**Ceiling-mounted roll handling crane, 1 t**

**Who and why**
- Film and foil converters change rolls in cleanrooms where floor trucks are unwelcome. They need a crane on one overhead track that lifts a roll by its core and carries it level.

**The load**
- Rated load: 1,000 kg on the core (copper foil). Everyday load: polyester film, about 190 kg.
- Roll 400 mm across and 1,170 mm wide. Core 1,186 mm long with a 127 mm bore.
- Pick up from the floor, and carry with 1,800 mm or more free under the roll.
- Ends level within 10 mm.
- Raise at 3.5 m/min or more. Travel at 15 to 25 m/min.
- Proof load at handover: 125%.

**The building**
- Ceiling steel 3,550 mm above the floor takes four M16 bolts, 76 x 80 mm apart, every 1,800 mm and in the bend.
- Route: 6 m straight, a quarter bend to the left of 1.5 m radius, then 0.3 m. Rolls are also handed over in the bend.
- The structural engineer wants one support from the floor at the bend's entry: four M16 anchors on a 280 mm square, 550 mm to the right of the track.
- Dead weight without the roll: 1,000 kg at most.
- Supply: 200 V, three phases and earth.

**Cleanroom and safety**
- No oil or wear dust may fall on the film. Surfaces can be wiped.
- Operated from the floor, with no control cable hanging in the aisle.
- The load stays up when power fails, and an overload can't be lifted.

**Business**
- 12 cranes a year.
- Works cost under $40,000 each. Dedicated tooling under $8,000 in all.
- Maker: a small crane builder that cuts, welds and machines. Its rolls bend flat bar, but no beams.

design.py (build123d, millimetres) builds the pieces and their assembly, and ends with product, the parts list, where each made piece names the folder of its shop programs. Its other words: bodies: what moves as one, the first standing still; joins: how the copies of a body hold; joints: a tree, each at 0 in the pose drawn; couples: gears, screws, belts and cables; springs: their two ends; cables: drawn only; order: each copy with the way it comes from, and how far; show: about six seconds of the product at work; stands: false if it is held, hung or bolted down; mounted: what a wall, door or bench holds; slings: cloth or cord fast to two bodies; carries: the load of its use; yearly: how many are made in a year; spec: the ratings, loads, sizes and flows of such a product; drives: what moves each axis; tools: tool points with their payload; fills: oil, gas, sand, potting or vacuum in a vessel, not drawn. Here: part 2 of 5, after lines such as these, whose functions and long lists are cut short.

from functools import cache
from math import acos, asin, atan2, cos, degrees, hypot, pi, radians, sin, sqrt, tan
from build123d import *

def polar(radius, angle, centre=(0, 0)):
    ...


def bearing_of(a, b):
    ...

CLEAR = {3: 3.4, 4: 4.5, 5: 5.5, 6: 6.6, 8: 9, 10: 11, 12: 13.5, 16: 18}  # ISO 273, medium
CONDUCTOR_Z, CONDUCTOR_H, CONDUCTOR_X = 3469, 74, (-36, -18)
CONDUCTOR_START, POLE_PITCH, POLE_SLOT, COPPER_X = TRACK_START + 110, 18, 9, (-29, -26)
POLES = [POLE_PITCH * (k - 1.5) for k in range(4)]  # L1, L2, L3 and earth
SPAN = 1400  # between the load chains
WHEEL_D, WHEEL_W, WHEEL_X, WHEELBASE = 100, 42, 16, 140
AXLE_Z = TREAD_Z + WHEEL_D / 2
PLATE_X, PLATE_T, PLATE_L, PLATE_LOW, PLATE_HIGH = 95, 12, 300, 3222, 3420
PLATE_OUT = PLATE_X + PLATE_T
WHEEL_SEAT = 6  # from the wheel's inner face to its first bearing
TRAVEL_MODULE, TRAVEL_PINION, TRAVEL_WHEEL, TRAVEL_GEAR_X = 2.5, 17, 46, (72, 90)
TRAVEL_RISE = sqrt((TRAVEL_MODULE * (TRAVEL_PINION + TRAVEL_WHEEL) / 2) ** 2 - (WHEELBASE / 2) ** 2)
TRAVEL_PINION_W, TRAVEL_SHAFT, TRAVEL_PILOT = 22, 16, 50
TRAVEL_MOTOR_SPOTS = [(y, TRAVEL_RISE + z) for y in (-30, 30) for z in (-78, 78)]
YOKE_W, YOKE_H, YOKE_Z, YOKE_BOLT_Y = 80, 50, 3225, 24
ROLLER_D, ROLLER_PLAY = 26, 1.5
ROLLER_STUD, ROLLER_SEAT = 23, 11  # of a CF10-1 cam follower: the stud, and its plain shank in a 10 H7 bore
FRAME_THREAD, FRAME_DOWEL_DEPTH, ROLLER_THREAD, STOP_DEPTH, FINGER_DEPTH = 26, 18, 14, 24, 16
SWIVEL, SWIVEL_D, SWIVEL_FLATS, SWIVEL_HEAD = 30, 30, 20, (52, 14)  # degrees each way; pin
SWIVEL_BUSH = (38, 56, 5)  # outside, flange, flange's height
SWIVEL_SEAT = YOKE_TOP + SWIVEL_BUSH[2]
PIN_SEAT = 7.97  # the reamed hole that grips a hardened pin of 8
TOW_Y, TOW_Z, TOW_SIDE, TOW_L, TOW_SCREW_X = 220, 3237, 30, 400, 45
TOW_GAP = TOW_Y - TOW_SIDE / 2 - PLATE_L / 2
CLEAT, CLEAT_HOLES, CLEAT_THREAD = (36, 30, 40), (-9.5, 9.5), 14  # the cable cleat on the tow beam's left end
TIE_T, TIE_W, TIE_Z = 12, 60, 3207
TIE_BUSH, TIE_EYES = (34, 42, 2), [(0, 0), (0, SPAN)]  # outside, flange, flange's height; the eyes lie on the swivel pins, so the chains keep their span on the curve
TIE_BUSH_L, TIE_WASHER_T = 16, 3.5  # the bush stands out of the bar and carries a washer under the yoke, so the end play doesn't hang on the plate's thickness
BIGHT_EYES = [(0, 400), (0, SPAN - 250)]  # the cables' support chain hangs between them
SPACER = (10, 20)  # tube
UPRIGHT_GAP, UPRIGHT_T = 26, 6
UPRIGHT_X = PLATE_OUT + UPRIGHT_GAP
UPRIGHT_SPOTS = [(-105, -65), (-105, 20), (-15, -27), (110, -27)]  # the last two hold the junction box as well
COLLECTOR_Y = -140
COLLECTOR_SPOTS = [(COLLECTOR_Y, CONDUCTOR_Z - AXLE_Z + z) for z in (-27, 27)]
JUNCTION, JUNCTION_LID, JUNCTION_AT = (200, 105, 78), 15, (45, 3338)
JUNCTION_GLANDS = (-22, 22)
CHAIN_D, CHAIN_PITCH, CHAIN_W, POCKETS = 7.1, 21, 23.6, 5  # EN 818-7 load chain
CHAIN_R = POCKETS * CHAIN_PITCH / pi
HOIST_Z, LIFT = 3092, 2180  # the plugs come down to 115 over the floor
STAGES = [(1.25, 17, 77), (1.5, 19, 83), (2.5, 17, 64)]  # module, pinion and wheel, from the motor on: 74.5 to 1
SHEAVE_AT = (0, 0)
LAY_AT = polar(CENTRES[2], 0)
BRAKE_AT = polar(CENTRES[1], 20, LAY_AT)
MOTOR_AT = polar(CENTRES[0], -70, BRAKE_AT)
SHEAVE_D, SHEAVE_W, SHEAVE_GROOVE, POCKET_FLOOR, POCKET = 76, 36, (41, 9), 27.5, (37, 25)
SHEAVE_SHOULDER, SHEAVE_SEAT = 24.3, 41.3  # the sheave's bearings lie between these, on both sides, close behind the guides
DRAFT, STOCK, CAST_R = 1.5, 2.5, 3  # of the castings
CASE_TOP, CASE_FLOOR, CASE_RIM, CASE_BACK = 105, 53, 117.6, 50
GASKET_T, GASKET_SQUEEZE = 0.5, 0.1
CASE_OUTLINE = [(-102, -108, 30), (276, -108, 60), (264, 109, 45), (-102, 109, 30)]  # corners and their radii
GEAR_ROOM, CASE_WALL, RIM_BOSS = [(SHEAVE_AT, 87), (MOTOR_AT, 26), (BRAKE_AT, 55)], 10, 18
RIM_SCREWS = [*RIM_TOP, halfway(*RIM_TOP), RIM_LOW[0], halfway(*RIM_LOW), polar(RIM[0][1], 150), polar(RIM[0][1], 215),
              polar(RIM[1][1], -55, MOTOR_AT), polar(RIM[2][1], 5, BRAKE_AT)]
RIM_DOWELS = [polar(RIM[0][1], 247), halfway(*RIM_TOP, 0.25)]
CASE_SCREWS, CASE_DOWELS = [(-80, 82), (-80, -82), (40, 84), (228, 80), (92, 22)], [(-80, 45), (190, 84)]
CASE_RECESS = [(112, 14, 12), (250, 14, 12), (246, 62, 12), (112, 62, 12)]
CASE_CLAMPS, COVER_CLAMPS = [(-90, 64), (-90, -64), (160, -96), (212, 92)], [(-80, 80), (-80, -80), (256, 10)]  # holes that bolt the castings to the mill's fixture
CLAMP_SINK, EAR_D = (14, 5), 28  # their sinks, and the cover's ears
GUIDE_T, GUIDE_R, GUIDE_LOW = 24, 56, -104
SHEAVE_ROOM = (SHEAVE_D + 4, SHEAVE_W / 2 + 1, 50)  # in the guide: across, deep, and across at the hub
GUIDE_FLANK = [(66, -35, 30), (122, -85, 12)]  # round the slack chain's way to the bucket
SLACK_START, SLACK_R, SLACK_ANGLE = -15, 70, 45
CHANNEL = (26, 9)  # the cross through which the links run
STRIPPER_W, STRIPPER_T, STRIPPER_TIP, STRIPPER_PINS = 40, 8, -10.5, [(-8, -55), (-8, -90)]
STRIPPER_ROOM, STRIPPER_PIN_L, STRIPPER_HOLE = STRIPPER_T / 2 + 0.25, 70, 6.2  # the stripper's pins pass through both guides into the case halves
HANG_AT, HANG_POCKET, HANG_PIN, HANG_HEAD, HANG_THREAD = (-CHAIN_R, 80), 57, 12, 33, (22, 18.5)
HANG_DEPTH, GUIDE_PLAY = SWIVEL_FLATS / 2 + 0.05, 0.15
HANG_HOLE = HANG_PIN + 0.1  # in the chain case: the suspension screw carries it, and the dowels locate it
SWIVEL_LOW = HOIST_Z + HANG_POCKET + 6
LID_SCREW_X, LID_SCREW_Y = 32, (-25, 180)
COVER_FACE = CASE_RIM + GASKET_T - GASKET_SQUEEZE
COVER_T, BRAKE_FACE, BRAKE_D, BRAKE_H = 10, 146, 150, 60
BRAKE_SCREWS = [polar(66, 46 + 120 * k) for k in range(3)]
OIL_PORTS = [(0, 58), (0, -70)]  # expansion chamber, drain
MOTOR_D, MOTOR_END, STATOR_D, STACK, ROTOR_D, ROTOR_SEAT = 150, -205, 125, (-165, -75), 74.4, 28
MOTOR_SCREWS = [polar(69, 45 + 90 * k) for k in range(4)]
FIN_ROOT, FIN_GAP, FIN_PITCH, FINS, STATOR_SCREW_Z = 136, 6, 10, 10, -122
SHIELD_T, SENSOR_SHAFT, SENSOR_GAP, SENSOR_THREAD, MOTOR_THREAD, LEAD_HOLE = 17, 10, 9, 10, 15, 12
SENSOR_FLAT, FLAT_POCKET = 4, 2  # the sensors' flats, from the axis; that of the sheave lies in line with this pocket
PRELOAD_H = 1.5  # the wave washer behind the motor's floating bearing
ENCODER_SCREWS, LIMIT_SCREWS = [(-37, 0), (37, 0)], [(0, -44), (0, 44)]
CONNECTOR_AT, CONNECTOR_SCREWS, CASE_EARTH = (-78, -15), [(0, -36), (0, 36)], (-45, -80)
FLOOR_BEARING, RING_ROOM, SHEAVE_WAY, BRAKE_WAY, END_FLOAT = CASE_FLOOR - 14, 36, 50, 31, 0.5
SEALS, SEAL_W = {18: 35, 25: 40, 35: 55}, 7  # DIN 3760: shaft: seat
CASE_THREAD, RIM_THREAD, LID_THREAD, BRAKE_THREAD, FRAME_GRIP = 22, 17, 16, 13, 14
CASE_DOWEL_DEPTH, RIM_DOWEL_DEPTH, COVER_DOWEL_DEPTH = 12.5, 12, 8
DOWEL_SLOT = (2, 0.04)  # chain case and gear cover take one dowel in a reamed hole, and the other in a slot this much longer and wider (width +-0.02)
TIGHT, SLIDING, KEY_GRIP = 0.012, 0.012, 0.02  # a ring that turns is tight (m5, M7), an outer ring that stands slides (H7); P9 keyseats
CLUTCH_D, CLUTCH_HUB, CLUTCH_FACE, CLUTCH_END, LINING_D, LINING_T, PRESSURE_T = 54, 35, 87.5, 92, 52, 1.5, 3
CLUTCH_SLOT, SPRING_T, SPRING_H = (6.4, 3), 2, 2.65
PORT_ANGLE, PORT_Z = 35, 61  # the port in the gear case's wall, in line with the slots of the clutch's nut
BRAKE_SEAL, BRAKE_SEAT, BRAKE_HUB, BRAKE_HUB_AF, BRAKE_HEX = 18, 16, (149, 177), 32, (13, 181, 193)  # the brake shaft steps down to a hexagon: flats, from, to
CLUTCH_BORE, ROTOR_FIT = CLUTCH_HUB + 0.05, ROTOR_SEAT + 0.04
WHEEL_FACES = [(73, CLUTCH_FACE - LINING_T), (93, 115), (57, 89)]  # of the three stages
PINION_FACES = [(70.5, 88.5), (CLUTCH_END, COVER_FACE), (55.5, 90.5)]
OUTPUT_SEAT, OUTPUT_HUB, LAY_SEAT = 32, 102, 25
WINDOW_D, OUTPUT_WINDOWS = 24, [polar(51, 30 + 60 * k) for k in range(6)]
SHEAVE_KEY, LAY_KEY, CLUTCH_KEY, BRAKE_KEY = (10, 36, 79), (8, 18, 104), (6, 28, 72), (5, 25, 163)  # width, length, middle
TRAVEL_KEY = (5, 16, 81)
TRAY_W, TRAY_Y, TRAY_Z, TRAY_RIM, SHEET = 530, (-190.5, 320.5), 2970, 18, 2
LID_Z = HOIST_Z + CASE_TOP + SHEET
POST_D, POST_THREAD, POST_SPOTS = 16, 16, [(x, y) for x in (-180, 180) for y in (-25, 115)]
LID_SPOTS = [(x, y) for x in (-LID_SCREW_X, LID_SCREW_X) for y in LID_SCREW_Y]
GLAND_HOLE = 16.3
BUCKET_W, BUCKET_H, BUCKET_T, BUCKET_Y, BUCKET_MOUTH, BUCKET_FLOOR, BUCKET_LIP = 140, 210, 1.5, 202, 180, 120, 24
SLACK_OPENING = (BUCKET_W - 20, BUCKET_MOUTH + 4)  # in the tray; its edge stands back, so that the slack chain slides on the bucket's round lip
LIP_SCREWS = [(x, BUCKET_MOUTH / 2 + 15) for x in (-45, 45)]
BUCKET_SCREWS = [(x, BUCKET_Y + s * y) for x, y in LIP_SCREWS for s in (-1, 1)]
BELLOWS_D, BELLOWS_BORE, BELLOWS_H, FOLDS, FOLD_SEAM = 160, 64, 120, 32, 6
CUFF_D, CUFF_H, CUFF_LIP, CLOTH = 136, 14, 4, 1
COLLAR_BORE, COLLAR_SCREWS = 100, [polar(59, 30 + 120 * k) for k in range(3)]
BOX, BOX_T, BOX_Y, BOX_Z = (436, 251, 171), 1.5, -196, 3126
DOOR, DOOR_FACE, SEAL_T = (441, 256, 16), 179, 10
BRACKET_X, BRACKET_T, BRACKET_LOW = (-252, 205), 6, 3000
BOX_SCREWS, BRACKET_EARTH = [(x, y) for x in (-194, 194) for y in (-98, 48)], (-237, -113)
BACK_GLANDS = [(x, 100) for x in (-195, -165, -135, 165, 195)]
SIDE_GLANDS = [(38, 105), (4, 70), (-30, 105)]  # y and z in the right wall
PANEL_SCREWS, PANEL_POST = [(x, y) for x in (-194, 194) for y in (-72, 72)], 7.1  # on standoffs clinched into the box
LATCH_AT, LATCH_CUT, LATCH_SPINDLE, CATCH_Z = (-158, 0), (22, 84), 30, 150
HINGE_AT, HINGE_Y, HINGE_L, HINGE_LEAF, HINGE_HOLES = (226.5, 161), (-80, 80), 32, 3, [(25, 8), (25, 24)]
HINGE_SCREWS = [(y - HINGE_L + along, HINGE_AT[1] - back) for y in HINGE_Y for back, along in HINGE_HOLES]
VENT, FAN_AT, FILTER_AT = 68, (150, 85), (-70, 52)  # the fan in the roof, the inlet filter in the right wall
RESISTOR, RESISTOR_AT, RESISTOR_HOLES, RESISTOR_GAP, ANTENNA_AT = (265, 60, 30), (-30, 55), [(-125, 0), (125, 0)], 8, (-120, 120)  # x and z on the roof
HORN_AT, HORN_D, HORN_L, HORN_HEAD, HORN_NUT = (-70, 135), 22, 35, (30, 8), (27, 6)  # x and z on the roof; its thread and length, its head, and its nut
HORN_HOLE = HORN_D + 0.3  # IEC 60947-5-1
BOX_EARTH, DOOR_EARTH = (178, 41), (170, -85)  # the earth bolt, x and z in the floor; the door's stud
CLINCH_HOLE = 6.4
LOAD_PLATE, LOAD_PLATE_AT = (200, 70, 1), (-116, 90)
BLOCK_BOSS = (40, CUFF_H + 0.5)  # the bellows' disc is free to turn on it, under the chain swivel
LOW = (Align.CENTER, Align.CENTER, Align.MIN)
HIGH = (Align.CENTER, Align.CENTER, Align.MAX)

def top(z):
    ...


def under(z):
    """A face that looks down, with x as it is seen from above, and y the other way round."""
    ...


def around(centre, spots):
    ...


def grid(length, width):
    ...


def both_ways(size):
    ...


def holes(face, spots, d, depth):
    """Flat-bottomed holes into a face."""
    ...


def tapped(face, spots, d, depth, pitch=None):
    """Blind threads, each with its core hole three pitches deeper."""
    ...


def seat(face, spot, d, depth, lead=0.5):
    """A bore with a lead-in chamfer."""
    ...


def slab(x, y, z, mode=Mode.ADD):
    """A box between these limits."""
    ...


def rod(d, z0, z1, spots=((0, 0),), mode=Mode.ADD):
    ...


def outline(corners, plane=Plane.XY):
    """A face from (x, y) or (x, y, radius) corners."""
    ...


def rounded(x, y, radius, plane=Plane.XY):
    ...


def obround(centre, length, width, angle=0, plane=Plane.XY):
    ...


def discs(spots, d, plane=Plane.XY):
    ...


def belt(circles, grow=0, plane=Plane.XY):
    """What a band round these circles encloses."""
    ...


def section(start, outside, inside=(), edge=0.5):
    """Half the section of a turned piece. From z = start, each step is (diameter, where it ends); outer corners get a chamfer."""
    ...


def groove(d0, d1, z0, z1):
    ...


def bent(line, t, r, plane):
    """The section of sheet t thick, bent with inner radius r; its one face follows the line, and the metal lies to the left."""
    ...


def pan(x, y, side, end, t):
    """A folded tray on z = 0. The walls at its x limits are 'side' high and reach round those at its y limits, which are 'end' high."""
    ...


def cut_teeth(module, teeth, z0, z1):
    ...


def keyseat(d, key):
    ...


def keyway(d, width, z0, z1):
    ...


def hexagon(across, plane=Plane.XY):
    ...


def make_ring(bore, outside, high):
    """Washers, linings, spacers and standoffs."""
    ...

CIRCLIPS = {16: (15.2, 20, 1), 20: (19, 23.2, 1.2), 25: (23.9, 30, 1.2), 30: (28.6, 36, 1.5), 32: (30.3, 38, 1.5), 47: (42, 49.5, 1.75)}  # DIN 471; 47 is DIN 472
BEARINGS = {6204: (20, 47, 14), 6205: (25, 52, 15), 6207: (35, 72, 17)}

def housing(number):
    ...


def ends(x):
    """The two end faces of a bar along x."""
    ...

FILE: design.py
def make_roller_stud():
    with BuildPart() as p:
        revolve(section(-ROLLER_STUD, [(10, 0), (16, 2), (12, 14), (16, 15)], edge=0.3), Axis.Z)
        extrude(hexagon(5, top(15)), -5, mode=Mode.SUBTRACT)
    return p.part


def make_guide_roller():
    with BuildPart() as p:
        revolve(section(2.1, [(ROLLER_D, 13.9)], [(12.1, 13.9)], 0.6), Axis.Z)
    return p.part


WHEEL_SHOULDER = WHEEL_SEAT + 2 * BEARINGS[6204][2]
AXLE_COLLAR = PLATE_X - WHEEL_X
AXLE_THREAD = (AXLE_COLLAR + PLATE_T - 4, AXLE_COLLAR + PLATE_T + 22)


def make_axle():
    with BuildPart() as p:
        revolve(section(1, [(20, WHEEL_SHOULDER), (27, WHEEL_SHOULDER + 3), (36, AXLE_COLLAR), (19.97, AXLE_THREAD[0]), (16, AXLE_THREAD[1])]), Axis.Z)
        groove(CIRCLIPS[20][0], 22, WHEEL_SEAT - 1.3, WHEEL_SEAT)
        groove(13, 16, AXLE_THREAD[0], AXLE_THREAD[0] + 4)
    return p.part


def wheel_bore(width):
    seat(under(0), (0, 0), BEARINGS[6204][1] - TIGHT, WHEEL_SHOULDER)
    holes(under(0), [(0, 0)], 40, width)
    groove(40, CIRCLIPS[47][1], WHEEL_SEAT - 1.85, WHEEL_SEAT)


def make_wheel():
    with BuildPart() as p:
        revolve(section(0, [(WHEEL_D, WHEEL_W)], edge=1.5), Axis.Z)
        wheel_bore(WHEEL_W)
    return p.part


def make_geared_wheel():
    z0, z1 = (x - WHEEL_X for x in TRAVEL_GEAR_X)
    with BuildPart() as p:
        revolve(section(0, [(WHEEL_D, z0 + 2)], edge=1.5), Axis.Z)
        cut_teeth(TRAVEL_MODULE, TRAVEL_WHEEL, z0, z1)
        wheel_bore(z1)
    return p.part


TRAVEL_PINION_X = TRAVEL_KEY[2] - TRAVEL_PINION_W / 2


def make_travel_pinion():
    with BuildPart() as p:
        cut_teeth(TRAVEL_MODULE, TRAVEL_PINION, 0, TRAVEL_PINION_W)
        seat(top(TRAVEL_PINION_W), (0, 0), TRAVEL_SHAFT, TRAVEL_PINION_W)
        keyway(TRAVEL_SHAFT, TRAVEL_KEY[0], 0, TRAVEL_PINION_W)
    return p.part


def make_travel_motor():
    """Flange, gearhead, finned frame and brake hood of the gearmotor"""
    with BuildPart() as p:
        extrude(outline([(-42, -92, 12), (42, -92, 12), (48, 0), (42, 92, 12), (-42, 92, 12), (-48, 0)]), 10)
        revolve(section(-8, [(TRAVEL_PILOT - 0.04, 5), (92, 32), (124, 85), (136, 215), (126, 275)], edge=1), Axis.Z)
        for k in range(9):
            groove(124, 140, 100 + 12 * k, 106 + 12 * k)
        slab((-35, 35), (55, 100), (115, 190))
        holes(top(10), [(y, z - TRAVEL_RISE) for y, z in TRAVEL_MOTOR_SPOTS], CLEAR[8], 10)
        holes(under(-8), [(0, 0)], 20.1, 48)
    return p.part


def make_travel_motor_shaft():
    with BuildPart() as p:
        revolve(section(TRAVEL_PINION_X - 4, [(TRAVEL_SHAFT, TRAVEL_PINION_X + TRAVEL_PINION_W), (20, PLATE_OUT + 39.9)], edge=0.3), Axis.Z)
        groove(CIRCLIPS[16][0], 18, TRAVEL_PINION_X - 1.1, TRAVEL_PINION_X)
        keyseat(TRAVEL_SHAFT, TRAVEL_KEY)
    return p.part


def make_swivel_bush():
    outside, flange, high = SWIVEL_BUSH
    with BuildPart() as p:
        revolve(section(-YOKE_H, [(outside + 0.08, 0), (flange, high)], [(SWIVEL_D, high)]), Axis.Z)
    return p.part


SWIVEL_L = SWIVEL_SEAT - SWIVEL_LOW
SWIVEL_EYE, SWIVEL_FLAT_L = HOIST_Z + HANG_AT[1] - SWIVEL_LOW, HOIST_Z + CASE_TOP + 1 - SWIVEL_LOW
TIE_CLIP_Z = TIE_Z - TIE_BUSH[2] - CIRCLIPS[30][2]  # the circlips that carry the tie bar


def make_swivel_pin():
    head, high = SWIVEL_HEAD
    with BuildPart() as p:
        revolve(section(0, [(SWIVEL_D - 0.14, SWIVEL_L), (head, SWIVEL_L + high)]), Axis.Z)  # pressing closes the bush by half of this play
        groove(CIRCLIPS[30][0], SWIVEL_D, TIE_CLIP_Z - SWIVEL_LOW, TIE_CLIP_Z - SWIVEL_LOW + 1.6)
        for s in (-1, 1):
            slab((s * SWIVEL_FLATS / 2, s * SWIVEL_D), both_ways(SWIVEL_D), (0, SWIVEL_FLAT_L), Mode.SUBTRACT)
        holes(Plane.YZ.offset(head / 2), [(0, SWIVEL_EYE)], HANG_PIN, head)
        holes(Plane.YZ.offset(head / 2), [(0, SWIVEL_L + high / 2)], PIN_SEAT, FINGER_DEPTH)
    return p.part


def make_tow_beam():
    """Leads the cables that the far trolley takes along up to its junction box."""
    with BuildPart() as p:
        slab(both_ways(TOW_L), both_ways(TOW_SIDE), both_ways(TOW_SIDE))
        holes(Plane.XZ.offset(TOW_SIDE / 2), [(-TOW_SCREW_X, 0), (TOW_SCREW_X, 0)], CLEAR[8], TOW_SIDE)
        tapped(ends(TOW_L / 2)[0], [(0, 0)], 6, CLEAT_THREAD)
    return p.part


def make_cable_cleat():
    """For two cables of 10; z points away from the beam's end."""
    width, high, length = CLEAT
    with BuildPart() as p:
        extrude(rounded(both_ways(width), both_ways(high), 2), length)
        holes(Plane.XZ.offset(high / 2), [(x, length / 2) for x in CLEAT_HOLES], 10, high)
        holes(top(length), [(0, 0)], CLEAR[6], length)
    return p.part


def make_cable_tie():
    """Round the bight's three cables and their support chain."""
    with BuildPart() as p:
        extrude(obround((0, 1.5), 40, 19), 2.4, both=True)
        slab((19, 25), (-1.5, 4.5), (-4, 4))
        extrude(obround((0, 1.5), 37.4, 16.4), 4, both=True, mode=Mode.SUBTRACT)
    return p.part


def make_tow_spacer():
    return make_ring(*SPACER, TOW_GAP)


def make_upright_spacer():
    return make_ring(*SPACER, UPRIGHT_GAP)


def make_tie_bar():
    """Runs over the hoists' covers"""
    with BuildPart() as p:
        extrude(obround((0, SPAN / 2), SPAN + TIE_W, TIE_W, 90), TIE_T)
        holes(top(TIE_T), TIE_EYES, TIE_BUSH[0], TIE_T)
        holes(top(TIE_T), BIGHT_EYES, 8, TIE_T)
    return p.part


def make_tie_bush():
    outside, flange, high = TIE_BUSH
    with BuildPart() as p:
        revolve(section(-high, [(flange, 0), (outside + 0.04, TIE_BUSH_L - high)], [(SWIVEL_D + 0.1, TIE_BUSH_L - high)], 0.3), Axis.Z)
    return p.part


def make_upright(for_collector):
    low, high, front = -85, 30, COLLECTOR_Y - 22
    finger = [(COLLECTOR_Y + 22, high, 8), (COLLECTOR_Y + 22, COLLECTOR_SPOTS[1][1] + 16, 8), (front, COLLECTOR_SPOTS[1][1] + 16, 8)]
    with BuildPart() as p:
        extrude(outline([(front, low, 8), (PLATE_L / 2, low, 8), (PLATE_L / 2, high, 8), *(finger if for_collector else [(front, high, 8)])]), UPRIGHT_T)
        holes(top(UPRIGHT_T), UPRIGHT_SPOTS, CLEAR[8], UPRIGHT_T)
        if for_collector:
            holes(top(UPRIGHT_T), COLLECTOR_SPOTS, CLEAR[6], UPRIGHT_T)
    return p.part


def make_collector():
    """A holder with four sprung arms, each with a shoe on a swivel; the curve takes 11 of their 15 of stroke."""
    x0 = -UPRIGHT_X
    with BuildPart() as p:
        slab((x0, x0 + 26), (-20, 20), (-42, 42))
        for z in POLES:
            extrude(outline([(x0 + 8, -15), (x0 + 8, -40), (-78, -92), (-60, -97), (-54, -76), (x0 + 26, -25), (x0 + 26, -15)], top(z - 5)), 10)
            slab((-62, -42), (-115, -55), (z - 6, z + 6))
            slab((-42, COPPER_X[0] - 0.02), (-110, -60), (z - 3, z + 3))
        holes(ends(-x0)[0], [(0, z + AXLE_Z - CONDUCTOR_Z) for _, z in COLLECTOR_SPOTS], 6, 14)
    return p.part


JUNCTION_SCREWS = grid(JUNCTION[0] - 16, JUNCTION[1] - 16)
JUNCTION_HOLES = [(JUNCTION_AT[0] - y, z + AXLE_Z - JUNCTION_AT[1]) for y, z in UPRIGHT_SPOTS[2:]]
JUNCTION_GLAND_Z = 38


def make_junction_box():
    length, width, deep = JUNCTION
    with BuildPart() as p:
        extrude(rounded(both_ways(length), both_ways(width), 4), deep)
        extrude(rounded(both_ways(length - 8), both_ways(width - 8), 2, top(3)), deep, mode=Mode.SUBTRACT)
        rod(12, 3, deep, JUNCTION_SCREWS)
        holes(top(deep), JUNCTION_SCREWS, 4, 12)
        holes(top(3), JUNCTION_HOLES, CLEAR[8], 3)
        holes(Plane.YZ.offset(length / 2), [(y, JUNCTION_GLAND_Z) for y in JUNCTION_GLANDS], 16, 4)
    return p.part


def make_junction_terminals():
    with BuildPart() as p:
        slab((-25, 5), (-42, 42), (3, 45))
        for k in range(1, 12):
            slab((-25, 5), (7 * k - 42.4, 7 * k - 41.6), (40, 45), Mode.SUBTRACT)
    return p.part


def make_junction_lid():
    length, width, _ = JUNCTION
    with BuildPart() as p:
        extrude(rounded(both_ways(length), both_ways(width), 4), JUNCTION_LID)
        fillet(p.edges().group_by(Axis.Z)[-1], 2)
        extrude(rounded(both_ways(length - 32), both_ways(width - 8), 2), JUNCTION_LID - 3, mode=Mode.SUBTRACT)
        holes(top(JUNCTION_LID), JUNCTION_SCREWS, 7.6, 5)
        holes(top(JUNCTION_LID), JUNCTION_SCREWS, CLEAR[4], JUNCTION_LID)
    return p.part


# ================================================================ hoists
def guide_outline(grow=0, low=GUIDE_LOW, plane=Plane.XY):
    r = GUIDE_R + grow
    (x0, y0, r0), (x1, y1, r1) = GUIDE_FLANK
    corners = [(-r, low), (x1 + grow, low), (x1 + grow, y1 + grow / 2, r1), (x0 + grow, y0 + grow / 2, r0), (r, -12, 30), (r, r, r), (-r, r, r)]
    return outline(corners, plane)


SLACK_CENTRE = (CHAIN_R + SLACK_R, SLACK_START)


def chain_way(width, plane):
    """The chain's way through the guide: up the load side, over the sheave, and down the slope to the bucket."""
    with BuildSketch(plane) as sketch:
        with BuildLine():
            feet = []
            for s in (-width / 2, width / 2):
                bend = polar(SLACK_R - s, 180 + SLACK_ANGLE, SLACK_CENTRE)
                feet.append([(-CHAIN_R - s, GUIDE_LOW - 30), polar(90, SLACK_ANGLE - 90, bend)])
                Line(feet[-1][0], (-CHAIN_R - s, 0))
                CenterArc((0, 0), CHAIN_R + s, 0, 180)
                Line((CHAIN_R + s, 0), (CHAIN_R + s, SLACK_START))
                CenterArc(SLACK_CENTRE, SLACK_R - s, 180, SLACK_ANGLE)
                Line(bend, feet[-1][1])
            for a, b in zip(*feet):
                Line(a, b)
        make_face()
    return sketch.sketch


def stripper_pocket():
    return rounded(both_ways(STRIPPER_W + 2), (GUIDE_LOW - 12, 0), 0)


def make_chain_stripper():
    """Its horns reach into the sheave's groove, and peel the chain out of the pockets."""
    with BuildPart() as p:
        extrude(rounded(both_ways(STRIPPER_W), (GUIDE_LOW + 2, STRIPPER_TIP), 0), STRIPPER_T)
        holes(top(STRIPPER_T), [SHEAVE_AT], SHEAVE_GROOVE[0] + 2, STRIPPER_T)
        holes(top(STRIPPER_T), STRIPPER_PINS, 6, STRIPPER_T)
    return p.part


def make_chain_guide(side):
    """Half of the guide; it lies on that side of z = 0."""
    face, way = (under(0) if side > 0 else top(0)), (0, 0, side)
    with BuildPart() as p:
        extrude(guide_outline(), GUIDE_T, dir=way)
        extrude(chain_way(CHANNEL[0], Plane.XY), CHANNEL[1] / 2, dir=way, mode=Mode.SUBTRACT)
        extrude(chain_way(CHANNEL[1], Plane.XY), CHANNEL[0] / 2, dir=way, mode=Mode.SUBTRACT)
        extrude(stripper_pocket(), STRIPPER_ROOM, dir=way, mode=Mode.SUBTRACT)
        holes(face, STRIPPER_PINS, STRIPPER_HOLE, GUIDE_T)
        holes(face, [SHEAVE_AT], *SHEAVE_ROOM[:2])
        holes(face, [SHEAVE_AT], SHEAVE_ROOM[2], GUIDE_T)
    return p.part


def hang_pocket(plane=Plane.XY):
    x, half = HANG_AT[0], SWIVEL_D / 2 + 0.05
    return outline([(x - half, HANG_POCKET, 5.5), (x + half, HANG_POCKET, 5.5), (x + half, CASE_TOP + 20), (x - half, CASE_TOP + 20)], plane)


def case_block(z, deep):
    """The drafted block of either case half, from its parting at z."""
    extrude(outline(CASE_OUTLINE, top(z)), deep, taper=DRAFT)


CASE_LID = Plane((0, CASE_TOP, 0), x_dir=(0, 0, 1), z_dir=(0, 1, 0))


def lid_threads(side):
    return [(side * LID_SCREW_X, y - CHAIN_R) for y in LID_SCREW_Y]


def clamp_holes(face, spots):
    """Each is sunk with a twist drill."""
    d, depth = CLAMP_SINK
    holes(face, spots, CLEAR[6], CASE_RIM)
    holes(face, spots, d, depth)
    for x, y in spots:
        with Locations(face), Locations((x, y * face.z_dir.Z, -depth)):
            Cone(0, d / 2, 0.3 * d, align=HIGH, mode=Mode.SUBTRACT)


def dowel_slot(spot, other, d, z):
    """Points at the other dowel, so that it stops the piece turning about that one and leaves their distance free."""
    return obround(spot, d + DOWEL_SLOT[0], d + DOWEL_SLOT[1], bearing_of(spot, other), top(z))


def case_slot():
    return dowel_slot(CASE_DOWELS[1], CASE_DOWELS[0], 8, 0)


def cover_slot():
    return dowel_slot(RIM_DOWELS[0], RIM_DOWELS[1], 6, COVER_FACE)


def machine_joint_side(side):
    """What both case halves get: the guide's pocket, the swivel pin's pocket, the sheave bearing's seat and the top."""
    face, way = (under if side > 0 else top), (0, 0, side)
    extrude(guide_outline(GUIDE_PLAY, GUIDE_LOW - 20), GUIDE_T, dir=way, mode=Mode.SUBTRACT)
    extrude(hang_pocket(), HANG_DEPTH, dir=way, mode=Mode.SUBTRACT)
    seat(face(side * GUIDE_T), SHEAVE_AT, housing(6207), SHEAVE_SEAT + END_FLOAT / 2 - GUIDE_T)
    holes(face(0), [SHEAVE_AT], SHEAVE_WAY, CASE_FLOOR + 1)
    holes(face(side * GUIDE_T), STRIPPER_PINS, STRIPPER_HOLE, STRIPPER_PIN_L / 2 + 1 - GUIDE_T)
    clamp_holes(face(0), CASE_CLAMPS)
    slab((-150, 300), (CASE_TOP, CASE_TOP + 20), (-60, 60), Mode.SUBTRACT)
    tapped(CASE_LID, lid_threads(side), 6, LID_THREAD)


def hollow(sketch, deep, draft, floor):
    """The shape of a cast hollow, rounded at its floor."""
    void = extrude(sketch, deep, taper=draft, mode=Mode.PRIVATE)
    return void.fillet(CAST_R, void.edges().filter_by_position(Axis.Z, floor - 0.01, floor + 0.01))


def cast_pocket(side, stock):
    """The guide's pocket as it is cast."""
    void = hollow(guide_outline(-stock, GUIDE_LOW - 20, top(stock)), -GUIDE_T, 3, stock - GUIDE_T)
    add(void.mirror(Plane.XY) if side > 0 else void, mode=Mode.SUBTRACT)


def gear_case_casting(stock=0):
    """The gear case as cast, with that much to be faced off its joint face and its rim."""
    floor, wall = top(CASE_FLOOR), CASE_RIM - CASE_FLOOR + stock
    case_block(CASE_FLOOR, -CASE_FLOOR - stock)
    extrude(belt(GEAR_ROOM, CASE_WALL, floor), wall, taper=DRAFT)
    for spot in RIM_SCREWS + RIM_DOWELS:
        extrude(discs([spot], RIM_BOSS, floor), wall, taper=DRAFT)
    add(hollow(belt(GEAR_ROOM, 0, floor), wall + 1, -DRAFT, CASE_FLOOR), mode=Mode.SUBTRACT)
    add(hollow(outline(CASE_RECESS, top(28)), -32, -3, 28), mode=Mode.SUBTRACT)
    if stock:
        cast_pocket(1, stock)


MOTOR_BEARING = (25, 40)
MOTOR_WAY = BEARINGS[6205][1] + 2
SEAL_LOW = CASE_FLOOR - SEAL_W
CLUTCH_PORT = Plane((*polar(GEAR_ROOM[2][1] + CASE_WALL, PORT_ANGLE, BRAKE_AT), PORT_Z), x_dir=(0, 0, 1), z_dir=(*polar(1, PORT_ANGLE), 0))


def make_gear_case():
    with BuildPart() as p:
        gear_case_casting()
        machine_joint_side(1)
        joint, floor, rim = under(0), top(CASE_FLOOR), top(CASE_RIM)
        holes(joint, CASE_DOWELS, 8, CASE_DOWEL_DEPTH)
        holes(joint, [MOTOR_AT], MOTOR_WAY, MOTOR_BEARING[0] - 3)
        seat(under(MOTOR_BEARING[0] - 3), MOTOR_AT, housing(6205), BEARINGS[6205][2] + 3)
        holes(joint, [MOTOR_AT], RING_ROOM, CASE_FLOOR)
        tapped(joint, CASE_SCREWS, 8, CASE_THREAD)
        holes(joint, [HANG_AT], HANG_PIN, HANG_THREAD[0])
        tapped(under(HANG_THREAD[0]), [HANG_AT], 10, HANG_THREAD[1])
        seat(floor, SHEAVE_AT, SEALS[35], SEAL_W)
        seat(floor, MOTOR_AT, SEALS[25], SEAL_W)
        for spot in (LAY_AT, BRAKE_AT):
            seat(floor, spot, housing(6204), BEARINGS[6204][2])
            holes(floor, [spot], RING_ROOM, BEARINGS[6204][2] + 2)
        tapped(rim, RIM_SCREWS, 6, RIM_THREAD)
        holes(rim, RIM_DOWELS, 6, RIM_DOWEL_DEPTH)
        holes(CLUTCH_PORT, [(0, 0)], 12, CASE_WALL + CAST_R)
    return p.part


SPIGOT_D, SPIGOT_H, WINDING_ROOM = STATOR_D - 0.05, 4, (116, 25)
BACK_THREADS = [*LIMIT_SCREWS, *around(CONNECTOR_AT, CONNECTOR_SCREWS), CASE_EARTH]

def chain_case_casting(stock=0):
    """The chain case as cast, with that much to be faced off its joint face and its spigot."""
    case_block(-CASE_BACK - SPIGOT_H - stock, CASE_BACK + SPIGOT_H + 2 * stock)
    if stock:
        cast_pocket(-1, stock)


def make_chain_case():
    with BuildPart() as p:
        chain_case_casting()
        slab((-150, 300), (-150, 150), (-CASE_BACK - SPIGOT_H, -CASE_BACK), Mode.SUBTRACT)
        rod(SPIGOT_D, -CASE_BACK - SPIGOT_H, -CASE_BACK, [MOTOR_AT])
        machine_joint_side(-1)
        joint, back = top(0), under(-CASE_BACK)
        holes(joint, CASE_DOWELS[:1], 8, CASE_DOWEL_DEPTH)
        extrude(case_slot(), -CASE_DOWEL_DEPTH, mode=Mode.SUBTRACT)
        holes(under(-CASE_BACK - SPIGOT_H), [MOTOR_AT], WINDING_ROOM[0], CASE_BACK + SPIGOT_H - WINDING_ROOM[1])
        holes(joint, [MOTOR_AT], MOTOR_WAY, CASE_BACK)
        holes(joint, around(MOTOR_AT, MOTOR_SCREWS), 11, CASE_BACK - FRAME_GRIP)
        holes(joint, around(MOTOR_AT, MOTOR_SCREWS), CLEAR[6], CASE_BACK)
        holes(joint, CASE_SCREWS, CLEAR[8], CASE_BACK)
        holes(joint, [HANG_AT], HANG_HOLE, CASE_BACK)
        holes(back, [HANG_AT], 19, CASE_BACK - HANG_HEAD)
        clamp_holes(back, CASE_CLAMPS)
        tapped(back, BACK_THREADS, 5, SENSOR_THREAD)
    return p.part


def gear_cover_casting(stock=0):
    """The gear cover as cast, with that much to be faced off its joint face and the brake's pad."""
    joint = top(COVER_FACE - stock)
    grown = stock * tan(radians(DRAFT))
    extrude(belt(GEAR_ROOM, 17 + grown, joint), COVER_T + 2 + stock, taper=DRAFT)
    for spot in COVER_CLAMPS:
        extrude(discs([spot], EAR_D + 2 * grown, joint), COVER_T + 2 + stock, taper=DRAFT)
    extrude(discs([BRAKE_AT], BRAKE_D + 4 + 2 * grown, joint), BRAKE_FACE - COVER_FACE + 2 * stock, taper=DRAFT)
    extrude(discs([LAY_AT], 66 + 2 * grown, joint), 24 + stock, taper=DRAFT)


def make_gear_cover():
    with BuildPart() as p:
        gear_cover_casting()
        joint, pad = under(COVER_FACE), top(BRAKE_FACE)
        for spot in (LAY_AT, BRAKE_AT):
            seat(joint, spot, housing(6204), BEARINGS[6204][2] + END_FLOAT)
        holes(joint, [LAY_AT], RING_ROOM, BEARINGS[6204][2] + 2)
        holes(pad, [BRAKE_AT], BRAKE_WAY, BRAKE_FACE - COVER_FACE)
        seat(pad, BRAKE_AT, SEALS[BRAKE_SEAL], SEAL_W)
        holes(pad, RIM_SCREWS, 12, BRAKE_FACE - COVER_FACE - COVER_T)
        holes(pad, RIM_SCREWS, CLEAR[6], BRAKE_FACE - COVER_FACE)
        holes(joint, RIM_DOWELS[1:], 6, COVER_DOWEL_DEPTH)
        extrude(cover_slot(), COVER_DOWEL_DEPTH, mode=Mode.SUBTRACT)
        clamp_holes(joint, COVER_CLAMPS)
        holes(pad, OIL_PORTS, 20, BRAKE_FACE - COVER_FACE - COVER_T)
        holes(pad, OIL_PORTS, 12, BRAKE_FACE - COVER_FACE)
        tapped(pad, around(BRAKE_AT, BRAKE_SCREWS), 6, BRAKE_THREAD)
    return p.part


def make_gear_gasket():
    """As thick as it is before the cover squeezes it."""
    with BuildPart() as p:
        extrude(belt(GEAR_ROOM, 16), GASKET_T)
        extrude(belt(GEAR_ROOM, 1.5), GASKET_T, mode=Mode.SUBTRACT)
        holes(top(GASKET_T), RIM_SCREWS + RIM_DOWELS, CLEAR[6], GASKET_T)
    return p.part


def sensor_flat(end):
    """The floor of the flat that drives a sensor's hub, on the +x side of a stub that comes out of its housing at z = end."""
    return rounded(both_ways(SENSOR_SHAFT + 10), (end - 30, end), 0, Plane.YZ.offset(SENSOR_FLAT))


FLAT_TURN = Rot(0, 0, 360 * FLAT_POCKET / POCKETS)


def make_load_sheave():
    half = SHEAVE_W / 2
    with BuildPart() as p:
        revolve(section(-68, [(SENSOR_SHAFT, -SHEAVE_SEAT - 1), (35 + TIGHT, -SHEAVE_SHOULDER), (44, -half), (SHEAVE_D, half), (44, SHEAVE_SHOULDER),
                              (35 + TIGHT, WHEEL_FACES[2][0]), (OUTPUT_SEAT, OUTPUT_HUB + 4)]), Axis.Z)
        groove(SHEAVE_GROOVE[0], SHEAVE_D, *both_ways(SHEAVE_GROOVE[1]))
        groove(CIRCLIPS[32][0], OUTPUT_SEAT, OUTPUT_HUB, OUTPUT_HUB + 1.6)
        for k in range(POCKETS):
            extrude(obround((0, 0), *POCKET, 0, Plane.YZ.rotated((0, 0, 360 * k / POCKETS)).offset(POCKET_FLOOR)), half, mode=Mode.SUBTRACT)
        keyseat(OUTPUT_SEAT, SHEAVE_KEY)
        extrude(FLAT_TURN * sensor_flat(-CASE_BACK), SENSOR_SHAFT, mode=Mode.SUBTRACT)
    return p.part


def make_output_wheel():
    module, _, teeth = STAGES[2]
    z0, z1 = WHEEL_FACES[2]
    with BuildPart() as p:
        cut_teeth(module, teeth, z0, z1)
        revolve(section(z1 - 2, [(54, OUTPUT_HUB)]), Axis.Z)
        seat(under(z0), (0, 0), OUTPUT_SEAT, OUTPUT_HUB - z0)
        keyway(OUTPUT_SEAT, SHEAVE_KEY[0], z0, OUTPUT_HUB)
        holes(top(z1), OUTPUT_WINDOWS, WINDOW_D, z1 - z0)
    return p.part


def make_layshaft():
    module, teeth, _ = STAGES[2]
    z0, z1 = PINION_FACES[2]
    with BuildPart() as p:
        revolve(section(FLOOR_BEARING, [(20 + TIGHT, CASE_FLOOR), (27, z0 + 2), (34, WHEEL_FACES[1][0]), (LAY_SEAT, COVER_FACE), (20 + TIGHT, COVER_FACE + 14)]), Axis.Z)
        cut_teeth(module, teeth, z0, z1)
        groove(CIRCLIPS[25][0], LAY_SEAT, WHEEL_FACES[1][1], WHEEL_FACES[1][1] + 1.3)
        keyseat(LAY_SEAT, LAY_KEY)
    return p.part


def make_lay_wheel():
    module, _, teeth = STAGES[1]
    z0, z1 = WHEEL_FACES[1]
    with BuildPart() as p:
        cut_teeth(module, teeth, z0, z1)
        seat(under(z0), (0, 0), LAY_SEAT, z1 - z0)
        keyway(LAY_SEAT, LAY_KEY[0], z0, z1)
    return p.part


def make_brake_shaft():
    module, teeth, _ = STAGES[1]
    with BuildPart() as p:
        revolve(section(FLOOR_BEARING, [(20 + TIGHT, COVER_FACE + 15), (BRAKE_SEAL, BRAKE_HUB[0]), (BRAKE_SEAT, BRAKE_HEX[1])], edge=0.3), Axis.Z)
        extrude(hexagon(BRAKE_HEX[0], top(BRAKE_HEX[1])), BRAKE_HEX[2] - BRAKE_HEX[1])
        groove(CIRCLIPS[16][0], BRAKE_SEAL, BRAKE_HUB[1], BRAKE_HUB[1] + 1.1)
        cut_teeth(module, teeth, *PINION_FACES[1])
        keyseat(20, CLUTCH_KEY)
        keyseat(BRAKE_SEAT, BRAKE_KEY)
    return p.part


# The clutch slips at 2 x 0.07 x 5.1 kN x 22 mm = 16 N m. That lifts 690 kg on a plug, 1.4 times its rating; the rated load asks 12 N m.
# It is set on the built hoist: a pin through the port holds the nut, and with the brake released a socket turns the shaft by its hexagon.
PRESSURE_Z = WHEEL_FACES[0][0] - LINING_T - PRESSURE_T
CLUTCH_NUT_Z = PRESSURE_Z - 2 * SPRING_H - 8


def clutch_slot():
    """For the pressure plate's tab, opposite the keyway."""
    width, deep = CLUTCH_SLOT
    z0, z1 = CASE_FLOOR - 1, PRESSURE_Z + PRESSURE_T
    return obround(((z0 + z1) / 2, 0), z1 - z0 + width, width, 0, Plane((deep - CLUTCH_HUB / 2, 0, 0), x_dir=(0, 0, 1), z_dir=(-1, 0, 0)))


def make_clutch_hub():
    with BuildPart() as p:
        revolve(section(CASE_FLOOR, [(28.5, CASE_FLOOR + 1), (CLUTCH_HUB, CLUTCH_FACE), (CLUTCH_D, CLUTCH_END)], [(20.03, CLUTCH_END)], 0.3), Axis.Z)
        keyway(20, CLUTCH_KEY[0], CASE_FLOOR, CLUTCH_END)
        extrude(clutch_slot(), CLUTCH_HUB, mode=Mode.SUBTRACT)
    return p.part


def make_clutch_wheel():
    module, _, teeth = STAGES[0]
    z0, z1 = WHEEL_FACES[0]
    with BuildPart() as p:
        cut_teeth(module, teeth, z0, z1)
        seat(top(z1), (0, 0), CLUTCH_BORE, z1 - z0)
    return p.part


def make_pressure_plate():
    """Its tab turns it with the hub, so that slipping can't work the nut loose."""
    width, deep = CLUTCH_SLOT
    with BuildPart() as p:
        add(make_ring(CLUTCH_HUB + 0.4, CLUTCH_D, PRESSURE_T))
        slab((-CLUTCH_HUB / 2 - 2, deep - 0.5 - CLUTCH_HUB / 2), both_ways(width - 0.6), (0, PRESSURE_T))
    return p.part


def make_disc_spring():
    """4.6 high when free. Two lie rim to rim, on the flat of their curve: 5.1 kN, and still 4.4 kN when the linings have worn by 1.3."""
    with BuildPart() as p:
        revolve(outline([(18, 0), (19, 0), (35.5, SPRING_H - SPRING_T), (35.5, SPRING_H), (34.5, SPRING_H), (18, SPRING_T)], Plane.XZ), Axis.Z)
    return p.part


def make_clutch_nut():
    with BuildPart() as p:
        revolve(section(0, [(52, 8)], [(CLUTCH_HUB, 8)]), Axis.Z)
        with PolarLocations(26, 4):
            Box(4, 5, 8, align=LOW, mode=Mode.SUBTRACT)
    return p.part


def make_brake():
    """Spring-applied: mounting flange, spacer sleeves, armature plate and coil housing."""
    with BuildPart() as p:
        rod(BRAKE_D, 0, 6)
        rod(12, 6, 17, BRAKE_SCREWS)
        rod(BRAKE_D, 16.4, BRAKE_H)
        groove(BRAKE_D - 8, BRAKE_D, 24, 25)
        holes(top(BRAKE_H), [(0, 0)], 48, BRAKE_H)
        holes(top(BRAKE_H), BRAKE_SCREWS, CLEAR[6], BRAKE_H)
    return p.part


def make_brake_disc():
    """Floats on the hub's hexagon."""
    with BuildPart() as p:
        revolve(section(6.2, [(112, 16.2), (45, 26)]), Axis.Z)
        extrude(hexagon(BRAKE_HUB_AF + 0.1), 26, mode=Mode.SUBTRACT)
    return p.part


def make_brake_hub():
    z0, z1 = BRAKE_HUB
    with BuildPart() as p:
        extrude(hexagon(BRAKE_HUB_AF, top(z0)), z1 - z0)
        seat(under(z0), (0, 0), BRAKE_SEAT + SLIDING, z1 - z0, 0.3)
        keyway(BRAKE_SEAT, BRAKE_KEY[0], z0, z1)
    return p.part


ROTOR = (STACK[0] - 7, STACK[1] + 7)
SHIELD_BEARING = MOTOR_END - 12
SHIELD_OUT = MOTOR_END - SHIELD_T
LEAD_HOLE_Z = MOTOR_END + 15
FRAME_SIDE, FRAME_WALL = ends(MOTOR_D / 2)[0], (MOTOR_D - STATOR_D) / 2


def make_motor_shaft():
    module, teeth, _ = STAGES[0]
    z0, z1 = PINION_FACES[0]
    with BuildPart() as p:
        revolve(section(SHIELD_OUT - 24, [(SENSOR_SHAFT, SHIELD_BEARING - 1), (20 + TIGHT, SHIELD_BEARING + 14), (25, ROTOR[0]), (ROTOR_FIT, ROTOR[1]),
                                          (32, MOTOR_BEARING[0]), (25 + TIGHT, CASE_FLOOR + 2), (18, z0 + 2)]), Axis.Z)
        cut_teeth(module, teeth, z0, z1)
        extrude(sensor_flat(SHIELD_OUT), SENSOR_SHAFT, mode=Mode.SUBTRACT)
    return p.part


def make_rotor():
    with BuildPart() as p:
        revolve(section(ROTOR[0], [(70, STACK[0]), (ROTOR_D, STACK[1]), (70, ROTOR[1])], [(ROTOR_SEAT, ROTOR[1])]), Axis.Z)
    return p.part


def make_stator():
    """Shrunk into the frame, and pegged by a set screw, as the aluminium lets go when it is hot."""
    with BuildPart() as p:
        revolve(section(STACK[0], [(STATOR_D + 0.09, STACK[1])], [(ROTOR_D + 0.6, STACK[1])]), Axis.Z)
        holes(FRAME_SIDE, [(0, STATOR_SCREW_Z)], 6.2, 16.5)
    return p.part


def make_winding():
    """One end of the stator's winding."""
    with BuildPart() as p:
        revolve(outline([(40, 0), (56, 0), (56, 27, 7), (40, 27, 7)], Plane.XZ), Axis.Z)
    return p.part


def make_motor_frame():
    with BuildPart() as p:
        revolve(section(MOTOR_END, [(MOTOR_D, -CASE_BACK)], [(STATOR_D, STACK[1]), (STATOR_D - 4, -CASE_BACK - 5), (STATOR_D, -CASE_BACK)]), Axis.Z)
        for k in range(FINS):
            z = MOTOR_END + 30 + FIN_PITCH * k
            if not z < STATOR_SCREW_Z < z + FIN_GAP:
                groove(FIN_ROOT, MOTOR_D, z, z + FIN_GAP)
        tapped(top(-CASE_BACK), MOTOR_SCREWS, 6, MOTOR_THREAD)
        tapped(under(MOTOR_END), MOTOR_SCREWS, 6, MOTOR_THREAD)
        holes(FRAME_SIDE, [(0, LEAD_HOLE_Z)], LEAD_HOLE, 16)
        holes(FRAME_SIDE, [(0, STATOR_SCREW_Z)], 6, 16)
    return p.part


def make_grommet():
    with BuildPart() as p:
        revolve(section(-FRAME_WALL, [(LEAD_HOLE, 0), (LEAD_HOLE + 5, 2)], [(7, 2)]), Axis.Z)
    return p.part


def make_end_shield():
    with BuildPart() as p:
        revolve(section(SHIELD_OUT, [(MOTOR_D, MOTOR_END), (SPIGOT_D, MOTOR_END + 5)], [(RING_ROOM, SHIELD_BEARING - PRELOAD_H), (housing(6204), MOTOR_END + 5)]), Axis.Z)
        holes(top(MOTOR_END), MOTOR_SCREWS, CLEAR[6], SHIELD_T)
        tapped(under(SHIELD_OUT), ENCODER_SCREWS, 4, SENSOR_THREAD)
    return p.part


def make_wave_washer():
    """Slit, and sprung into its bore."""
    return make_ring(40, housing(6204) + 0.04, PRELOAD_H)


def sensor_foot(screws, d):
    """A plate on two posts, which leave the hub's set screw in reach."""
    angle = bearing_of(*screws)
    extrude(obround((0, 0), 2 * hypot(*screws[0]) + 12, 14, angle, top(SENSOR_GAP)), 3)
    rod(12, 0, SENSOR_GAP, screws)
    holes(top(SENSOR_GAP + 3), screws, CLEAR[d], SENSOR_GAP + 3)
    holes(under(0), [(0, 0)], 20.2, 26)


def make_encoder():
    with BuildPart() as p:
        revolve(section(SENSOR_GAP, [(58, 35)], edge=1), Axis.Z)
        sensor_foot(ENCODER_SCREWS, 4)
    return p.part


def make_sensor_hub():
    """The hollow shaft of the encoder or the limit switch, with a D bore; its set screw bears on the flat."""
    with BuildPart() as p:
        add(make_ring(SENSOR_SHAFT + 0.02, 20, 24.9))
        slab((SENSOR_FLAT + 0.03, 6), (-4, 4), (0, 24.9))
        holes(Plane.YZ.offset(10), [(0, 4)], 4, 10)
    return p.part


def make_limit_switch():
    with BuildPart() as p:
        extrude(rounded((-32, 32), (-32, 32), 8, top(SENSOR_GAP)), 72)
        sensor_foot(LIMIT_SCREWS, 5)
    return p.part


def make_hoist_connector():
    with BuildPart() as p:
        slab((-13, 13), (-44, 44), (0, 4))
        slab((-13, 13), (-29, 29), (4, 56))
        slab((-13, 13), (-0.5, 0.5), (20, 56), Mode.SUBTRACT)
        holes(top(4), CONNECTOR_SCREWS, CLEAR[5], 4)
    return p.part


def make_expansion_chamber():
    with BuildPart() as p:
        revolve(outline([(0, -9), (6, -9), (6, 0), (9, 0), (9, 12), (20, 12), (25, 40), (20, 68, 4), (0, 68)], Plane.XZ), Axis.Z)
    return p.part


def make_oil_plug():
    with BuildPart() as p:
        revolve(section(-9, [(12, 0), (17, 3)]), Axis.Z)
        extrude(hexagon(6, top(3)), -7, mode=Mode.SUBTRACT)
    return p.part


# ================================================================ covers: z = 0 is the tray's underside
COVER_H = LID_Z - TRAY_Z
COVER_Y = (TRAY_Y[0] + SHEET + 0.5, TRAY_Y[1] - SHEET - 0.5)
COVER_W = TRAY_W - 2 * SHEET - 2


def make_hoist_cover(inlets):
    low = 2 * SHEET + 1
    with BuildPart() as p:
        extrude(bent([(COVER_Y[1], low), (COVER_Y[1], COVER_H), (COVER_Y[0], COVER_H), (COVER_Y[0], low)], SHEET, SHEET, Plane.YZ), COVER_W / 2, both=True)
        holes(top(COVER_H), [(0, 0)], SWIVEL_D + 4, SHEET)
        holes(top(COVER_H), POST_SPOTS + LID_SPOTS, CLEAR[6], SHEET)
        holes(Plane.XZ.offset(-COVER_Y[0]), [(x, z - TRAY_Z) for x, z in inlets], GLAND_HOLE, SHEET)
    return p.part


def make_dust_tray():
    with BuildPart() as p:
        pan(both_ways(TRAY_W), TRAY_Y, COVER_H, TRAY_RIM, SHEET)
        floor = top(SHEET)
        holes(floor, [(0, 0)], 60, SHEET)
        extrude(rounded(both_ways(SLACK_OPENING[0]), (BUCKET_Y - SLACK_OPENING[1] / 2, BUCKET_Y + SLACK_OPENING[1] / 2), 10), SHEET, mode=Mode.SUBTRACT)
        holes(floor, POST_SPOTS, CLEAR[6], SHEET)
        holes(floor, COLLAR_SCREWS, CLEAR[5], SHEET)
        holes(floor, BUCKET_SCREWS, CLINCH_HOLE, SHEET)
    return p.part


POST_L = COVER_H - 2 * SHEET


def make_tray_post():
    """Hangs the tray from the cover"""
    with BuildPart() as p:
        rod(POST_D, 0, POST_L)
        tapped(top(POST_L), [(0, 0)], 6, POST_THREAD)
        tapped(under(0), [(0, 0)], 6, POST_THREAD)
    return p.part


BUCKET_LINE = [(BUCKET_FLOOR / 2, -BUCKET_H), (BUCKET_MOUTH / 2, -BUCKET_T)]


def make_bucket_half():
    """Lip, wall and half the floor; two are welded together, as the whole is too deep for the brake"""
    line = [(0, -BUCKET_H), *BUCKET_LINE, (BUCKET_MOUTH / 2 + BUCKET_LIP, -BUCKET_T)]
    with BuildPart() as p:
        extrude(bent(line, BUCKET_T, BUCKET_T, Plane.YZ), BUCKET_W / 2 - BUCKET_T, both=True)
        holes(top(0), LIP_SCREWS, CLEAR[5], BUCKET_T)
    return p.part


def make_bucket_side():
    with BuildPart() as p:
        extrude(outline([(s * y, z, 2 * BUCKET_T) for s in (1, -1) for y, z in BUCKET_LINE[::s]]), BUCKET_T)
    return p.part


def make_chain_stop():
    """Clamped on the chain's slack end, and too wide for the guide"""
    with BuildPart() as p:
        revolve(section(0, [(44, 28)], edge=2), Axis.Z)
    return p.part


def make_bellows_collar():
    with BuildPart() as p:
        revolve(section(-CUFF_H, [(CUFF_D, 0)], [(COLLAR_BORE, 0)]), Axis.Z)
        holes(top(0), COLLAR_SCREWS, 5, CUFF_H)
    return p.part


def make_bellows_disc():
    with BuildPart() as p:
        revolve(section(0, [(CUFF_D + 2 * CLOTH, CUFF_LIP), (CUFF_D, CUFF_H)], [(BLOCK_BOSS[0] + 0.2, CUFF_H)], 0.3), Axis.Z)
    return p.part


def make_bellows():
    """At carrying height, 40 short of closed; the lift opens its folds to five sixths of their length."""
    cuff, z0, z1 = CUFF_D / 2, CUFF_H + 2, BELLOWS_H - CUFF_H - 2 - CLOTH
    step = (z1 - z0) / (2 * FOLDS)
    outer = [(BELLOWS_BORE / 2 + FOLD_SEAM if k % 2 else BELLOWS_D / 2, z0 + CLOTH / 2 + step * k) for k in range(2 * FOLDS + 1)]
    inner = [(r - FOLD_SEAM, z) for r, z in outer]
    with BuildPart() as p:
        revolve(outline([(cuff, CUFF_LIP), (cuff + CLOTH, CUFF_LIP), (cuff + CLOTH, z0 - 0.5), *outer, (cuff + CLOTH, z1 + CLOTH + 0.5), (cuff + CLOTH, BELLOWS_H), (cuff, BELLOWS_H),
                         (cuff, z1 + CLOTH), *inner[::-1], (cuff, z0)], Plane.XZ), Axis.Z)
    return p.part


def make_band_clamp():
    r = CUFF_D / 2 + CLOTH
    with BuildPart() as p:
        revolve(rounded((r, r + 0.8), (0, 9), 0, Plane.XZ), Axis.Z)
        slab((r + 0.3, r + 9), (-10, 10), (0, 9))
        extrude(hexagon(7, Plane((r + 5, -10, 4.5), z_dir=(0, -1, 0))), 7)
    return p.part


# ================================================================ control box
BRACKET_THREADS = around((0, BOX_Z - TRAY_Z), [*BOX_SCREWS, BRACKET_EARTH])


def make_box_bracket():
    high = COVER_H + BRACKET_T
    with BuildPart() as p:
        extrude(bent([(-4, high), (BOX_Y, high), (BOX_Y, BRACKET_LOW - TRAY_Z)], BRACKET_T, BRACKET_T, Plane.YZ.offset(BRACKET_X[0])), BRACKET_X[1] - BRACKET_X[0], dir=(1, 0, 0))
        holes(top(high), [(0, 0)], TIE_BUSH[1] + 4, BRACKET_T)
        holes(top(high), [s for s in POST_SPOTS + LID_SPOTS if s[1] < 0], CLEAR[6], BRACKET_T)
        extrude(rounded((-140, 140), (-155, -65), 20, top(COVER_H)), BRACKET_T, mode=Mode.SUBTRACT)
        front = Plane.XZ.offset(-BOX_Y)
        extrude(rounded((-150, 150), (65, 190), 20, front), -BRACKET_T, mode=Mode.SUBTRACT)
        holes(front, BRACKET_THREADS, 6, BRACKET_T)
    return p.part


BOX_RIGHT = Plane.YZ.offset(BOX[0] / 2)
FAN = Plane((FAN_AT[0], BOX[1] / 2, FAN_AT[1]), x_dir=(1, 0, 0), z_dir=(0, 1, 0))
BOX_ROOF = Plane((0, BOX[1] / 2, 0), x_dir=(1, 0, 0), z_dir=(0, 1, 0))
BOX_FLOOR = Plane((0, -BOX[1] / 2, 0), x_dir=(1, 0, 0), z_dir=(0, -1, 0))
RESISTOR_SPOT, ANTENNA_SPOT, HORN_SPOT = ((x, -z) for x, z in (RESISTOR_AT, ANTENNA_AT, HORN_AT))
FILTER = Plane((BOX[0] / 2, *FILTER_AT), x_dir=(0, 1, 0), z_dir=(1, 0, 0))


def make_vent(deep):
    """The louvred frame of the filter or the filter fan, which reaches that deep into the box."""
    with BuildPart() as p:
        extrude(rounded(both_ways(VENT + 10), both_ways(VENT + 10), 4), 4)
        extrude(rounded(both_ways(VENT - 0.2), both_ways(VENT - 0.2), 3), -deep)
        holes(top(0), [(0, 0)], VENT - 4, deep)
        for k in range(7):
            slab(both_ways(VENT - 6), (9 * k - 30.5, 9 * k - 23.5), (-1, 4), Mode.SUBTRACT)
    return p.part


def make_control_box():
    with BuildPart() as p:
        pan(both_ways(BOX[0]), both_ways(BOX[1]), BOX[2], BOX[2], BOX_T)
        holes(top(BOX_T), BOX_SCREWS, CLEAR[6], BOX_T)
        holes(top(BOX_T), PANEL_SCREWS, PANEL_POST, BOX_T)
        holes(top(BOX_T), BACK_GLANDS, GLAND_HOLE, BOX_T)
        holes(BOX_RIGHT, SIDE_GLANDS, GLAND_HOLE, BOX_T)
        holes(BOX_RIGHT, HINGE_SCREWS, CLINCH_HOLE, BOX_T)
        holes(BOX_ROOF, around(RESISTOR_SPOT, RESISTOR_HOLES), CLINCH_HOLE, BOX_T)
        holes(BOX_ROOF, [ANTENNA_SPOT], GLAND_HOLE, BOX_T)
        holes(BOX_ROOF, [HORN_SPOT], HORN_HOLE, BOX_T)
        holes(BOX_FLOOR, [BOX_EARTH], CLEAR[6], BOX_T)
        for place in (FAN, FILTER):
            extrude(rounded(both_ways(VENT), both_ways(VENT), 3, place), -BOX_T, mode=Mode.SUBTRACT)
    return p.part


def make_resistor():
    """Takes the 570 W that a tonne gives back as it is lowered, outside the box"""
    length, width, high = RESISTOR
    with BuildPart() as p:
        slab(both_ways(length), both_ways(width), (0, 3))
        extrude(rounded(both_ways(width), (0, high), 2, Plane.YZ), length / 2 - 16, both=True)
        holes(top(3), RESISTOR_HOLES, CLEAR[5], 3)
    return p.part


def make_antenna():
    """The receiver can't hear through the steel box"""
    with BuildPart() as p:
        revolve(outline([(0, -12), (8, -12), (8, 0), (22, 0), (20, 15, 4), (0, 15)], Plane.XZ), Axis.Z)
    return p.part


def make_horn():
    """Warns those under the track"""
    with BuildPart() as p:
        revolve(section(-HORN_L, [(HORN_D, 0), HORN_HEAD]), Axis.Z)
        holes(top(HORN_HEAD[1]), [(0, 0)], 8, 4)
    return p.part


def make_horn_nut():
    across, high = HORN_NUT
    with BuildPart() as p:
        extrude(hexagon(across), high)
        holes(top(high), [(0, 0)], HORN_D, high)
    return p.part


def make_earth_stud():
    """With its nut"""
    with BuildPart() as p:
        revolve(section(0, [(6.5, 1), (5, 10)], edge=0.3), Axis.Z)
        extrude(hexagon(8, top(3)), 4.7)
    return p.part


def make_door():
    """z = 0 is its outer face."""
    with BuildPart() as p:
        pan(both_ways(DOOR[0]), both_ways(DOOR[1]), DOOR[2], DOOR[2], BOX_T)
        extrude(rounded(*(tuple(c + v for v in both_ways(size)) for c, size in zip(LATCH_AT, LATCH_CUT)), 3), BOX_T, mode=Mode.SUBTRACT)
    return p.part


def make_door_seal():
    """Foam, as thick as it is before the box's rim presses into it"""
    with BuildPart() as p:
        extrude(rounded(both_ways(BOX[0] + 0.5), both_ways(BOX[1] + 0.5), 2), SEAL_T)
        extrude(rounded(both_ways(BOX[0] - 24), both_ways(BOX[1] - 24), 5), SEAL_T, mode=Mode.SUBTRACT)
    return p.part


def make_load_plate():
    with BuildPart() as p:
        extrude(rounded(both_ways(LOAD_PLATE[0]), both_ways(LOAD_PLATE[1]), 2), LOAD_PLATE[2])
    return p.part


def make_door_hinge():
    """The hinge's upper half: a barrel, and the foot that is welded to the door's rim."""
    reach = HINGE_AT[0] - DOOR[0] / 2
    with BuildPart() as p:
        revolve(section(0.1, [(10, HINGE_L)], edge=1), Axis.Z)
        extrude(outline([(-reach, -11), (0, -3), (0, 3), (-reach, -3)], top(2)), HINGE_L - 4)
    return p.part


def make_box_hinge():
    """Its lower half, with a leaf that is screwed to the box."""
    reach = HINGE_AT[0] - BOX[0] / 2
    leaf = HINGE_LEAF - reach
    with BuildPart() as p:
        revolve(section(0.1, [(10, HINGE_L)], edge=1), Axis.Z)
        extrude(outline([(-reach, 1), (0, -3), (0, 3), (leaf, 10), (leaf, 33), (-reach, 33)], top(1)), HINGE_L - 2)
        holes(Plane.YZ.offset(leaf), HINGE_HOLES, CLEAR[5], HINGE_LEAF)
    return p.part


def make_latch_body():
    with BuildPart() as p:
        extrude(rounded(both_ways(LATCH_CUT[0] + 6), both_ways(LATCH_CUT[1] + 8), 5), 4)
        extrude(rounded(both_ways(LATCH_CUT[0] - 0.2), both_ways(LATCH_CUT[1] - 0.2), 3), -16)
        holes(top(4), [(0, LATCH_SPINDLE)], 12.2, 20)
    return p.part


CAM_DEPTH, CAM_T, CAM_W = DOOR_FACE - CATCH_Z, 5, 20
CATCH_W, CATCH_T, CATCH_Y, RAMP_Y, RAMP = 13, 6, (-32, 14), -6, 11
RAMP_RISE = (RAMP_Y - CATCH_Y[0]) * tan(radians(RAMP))
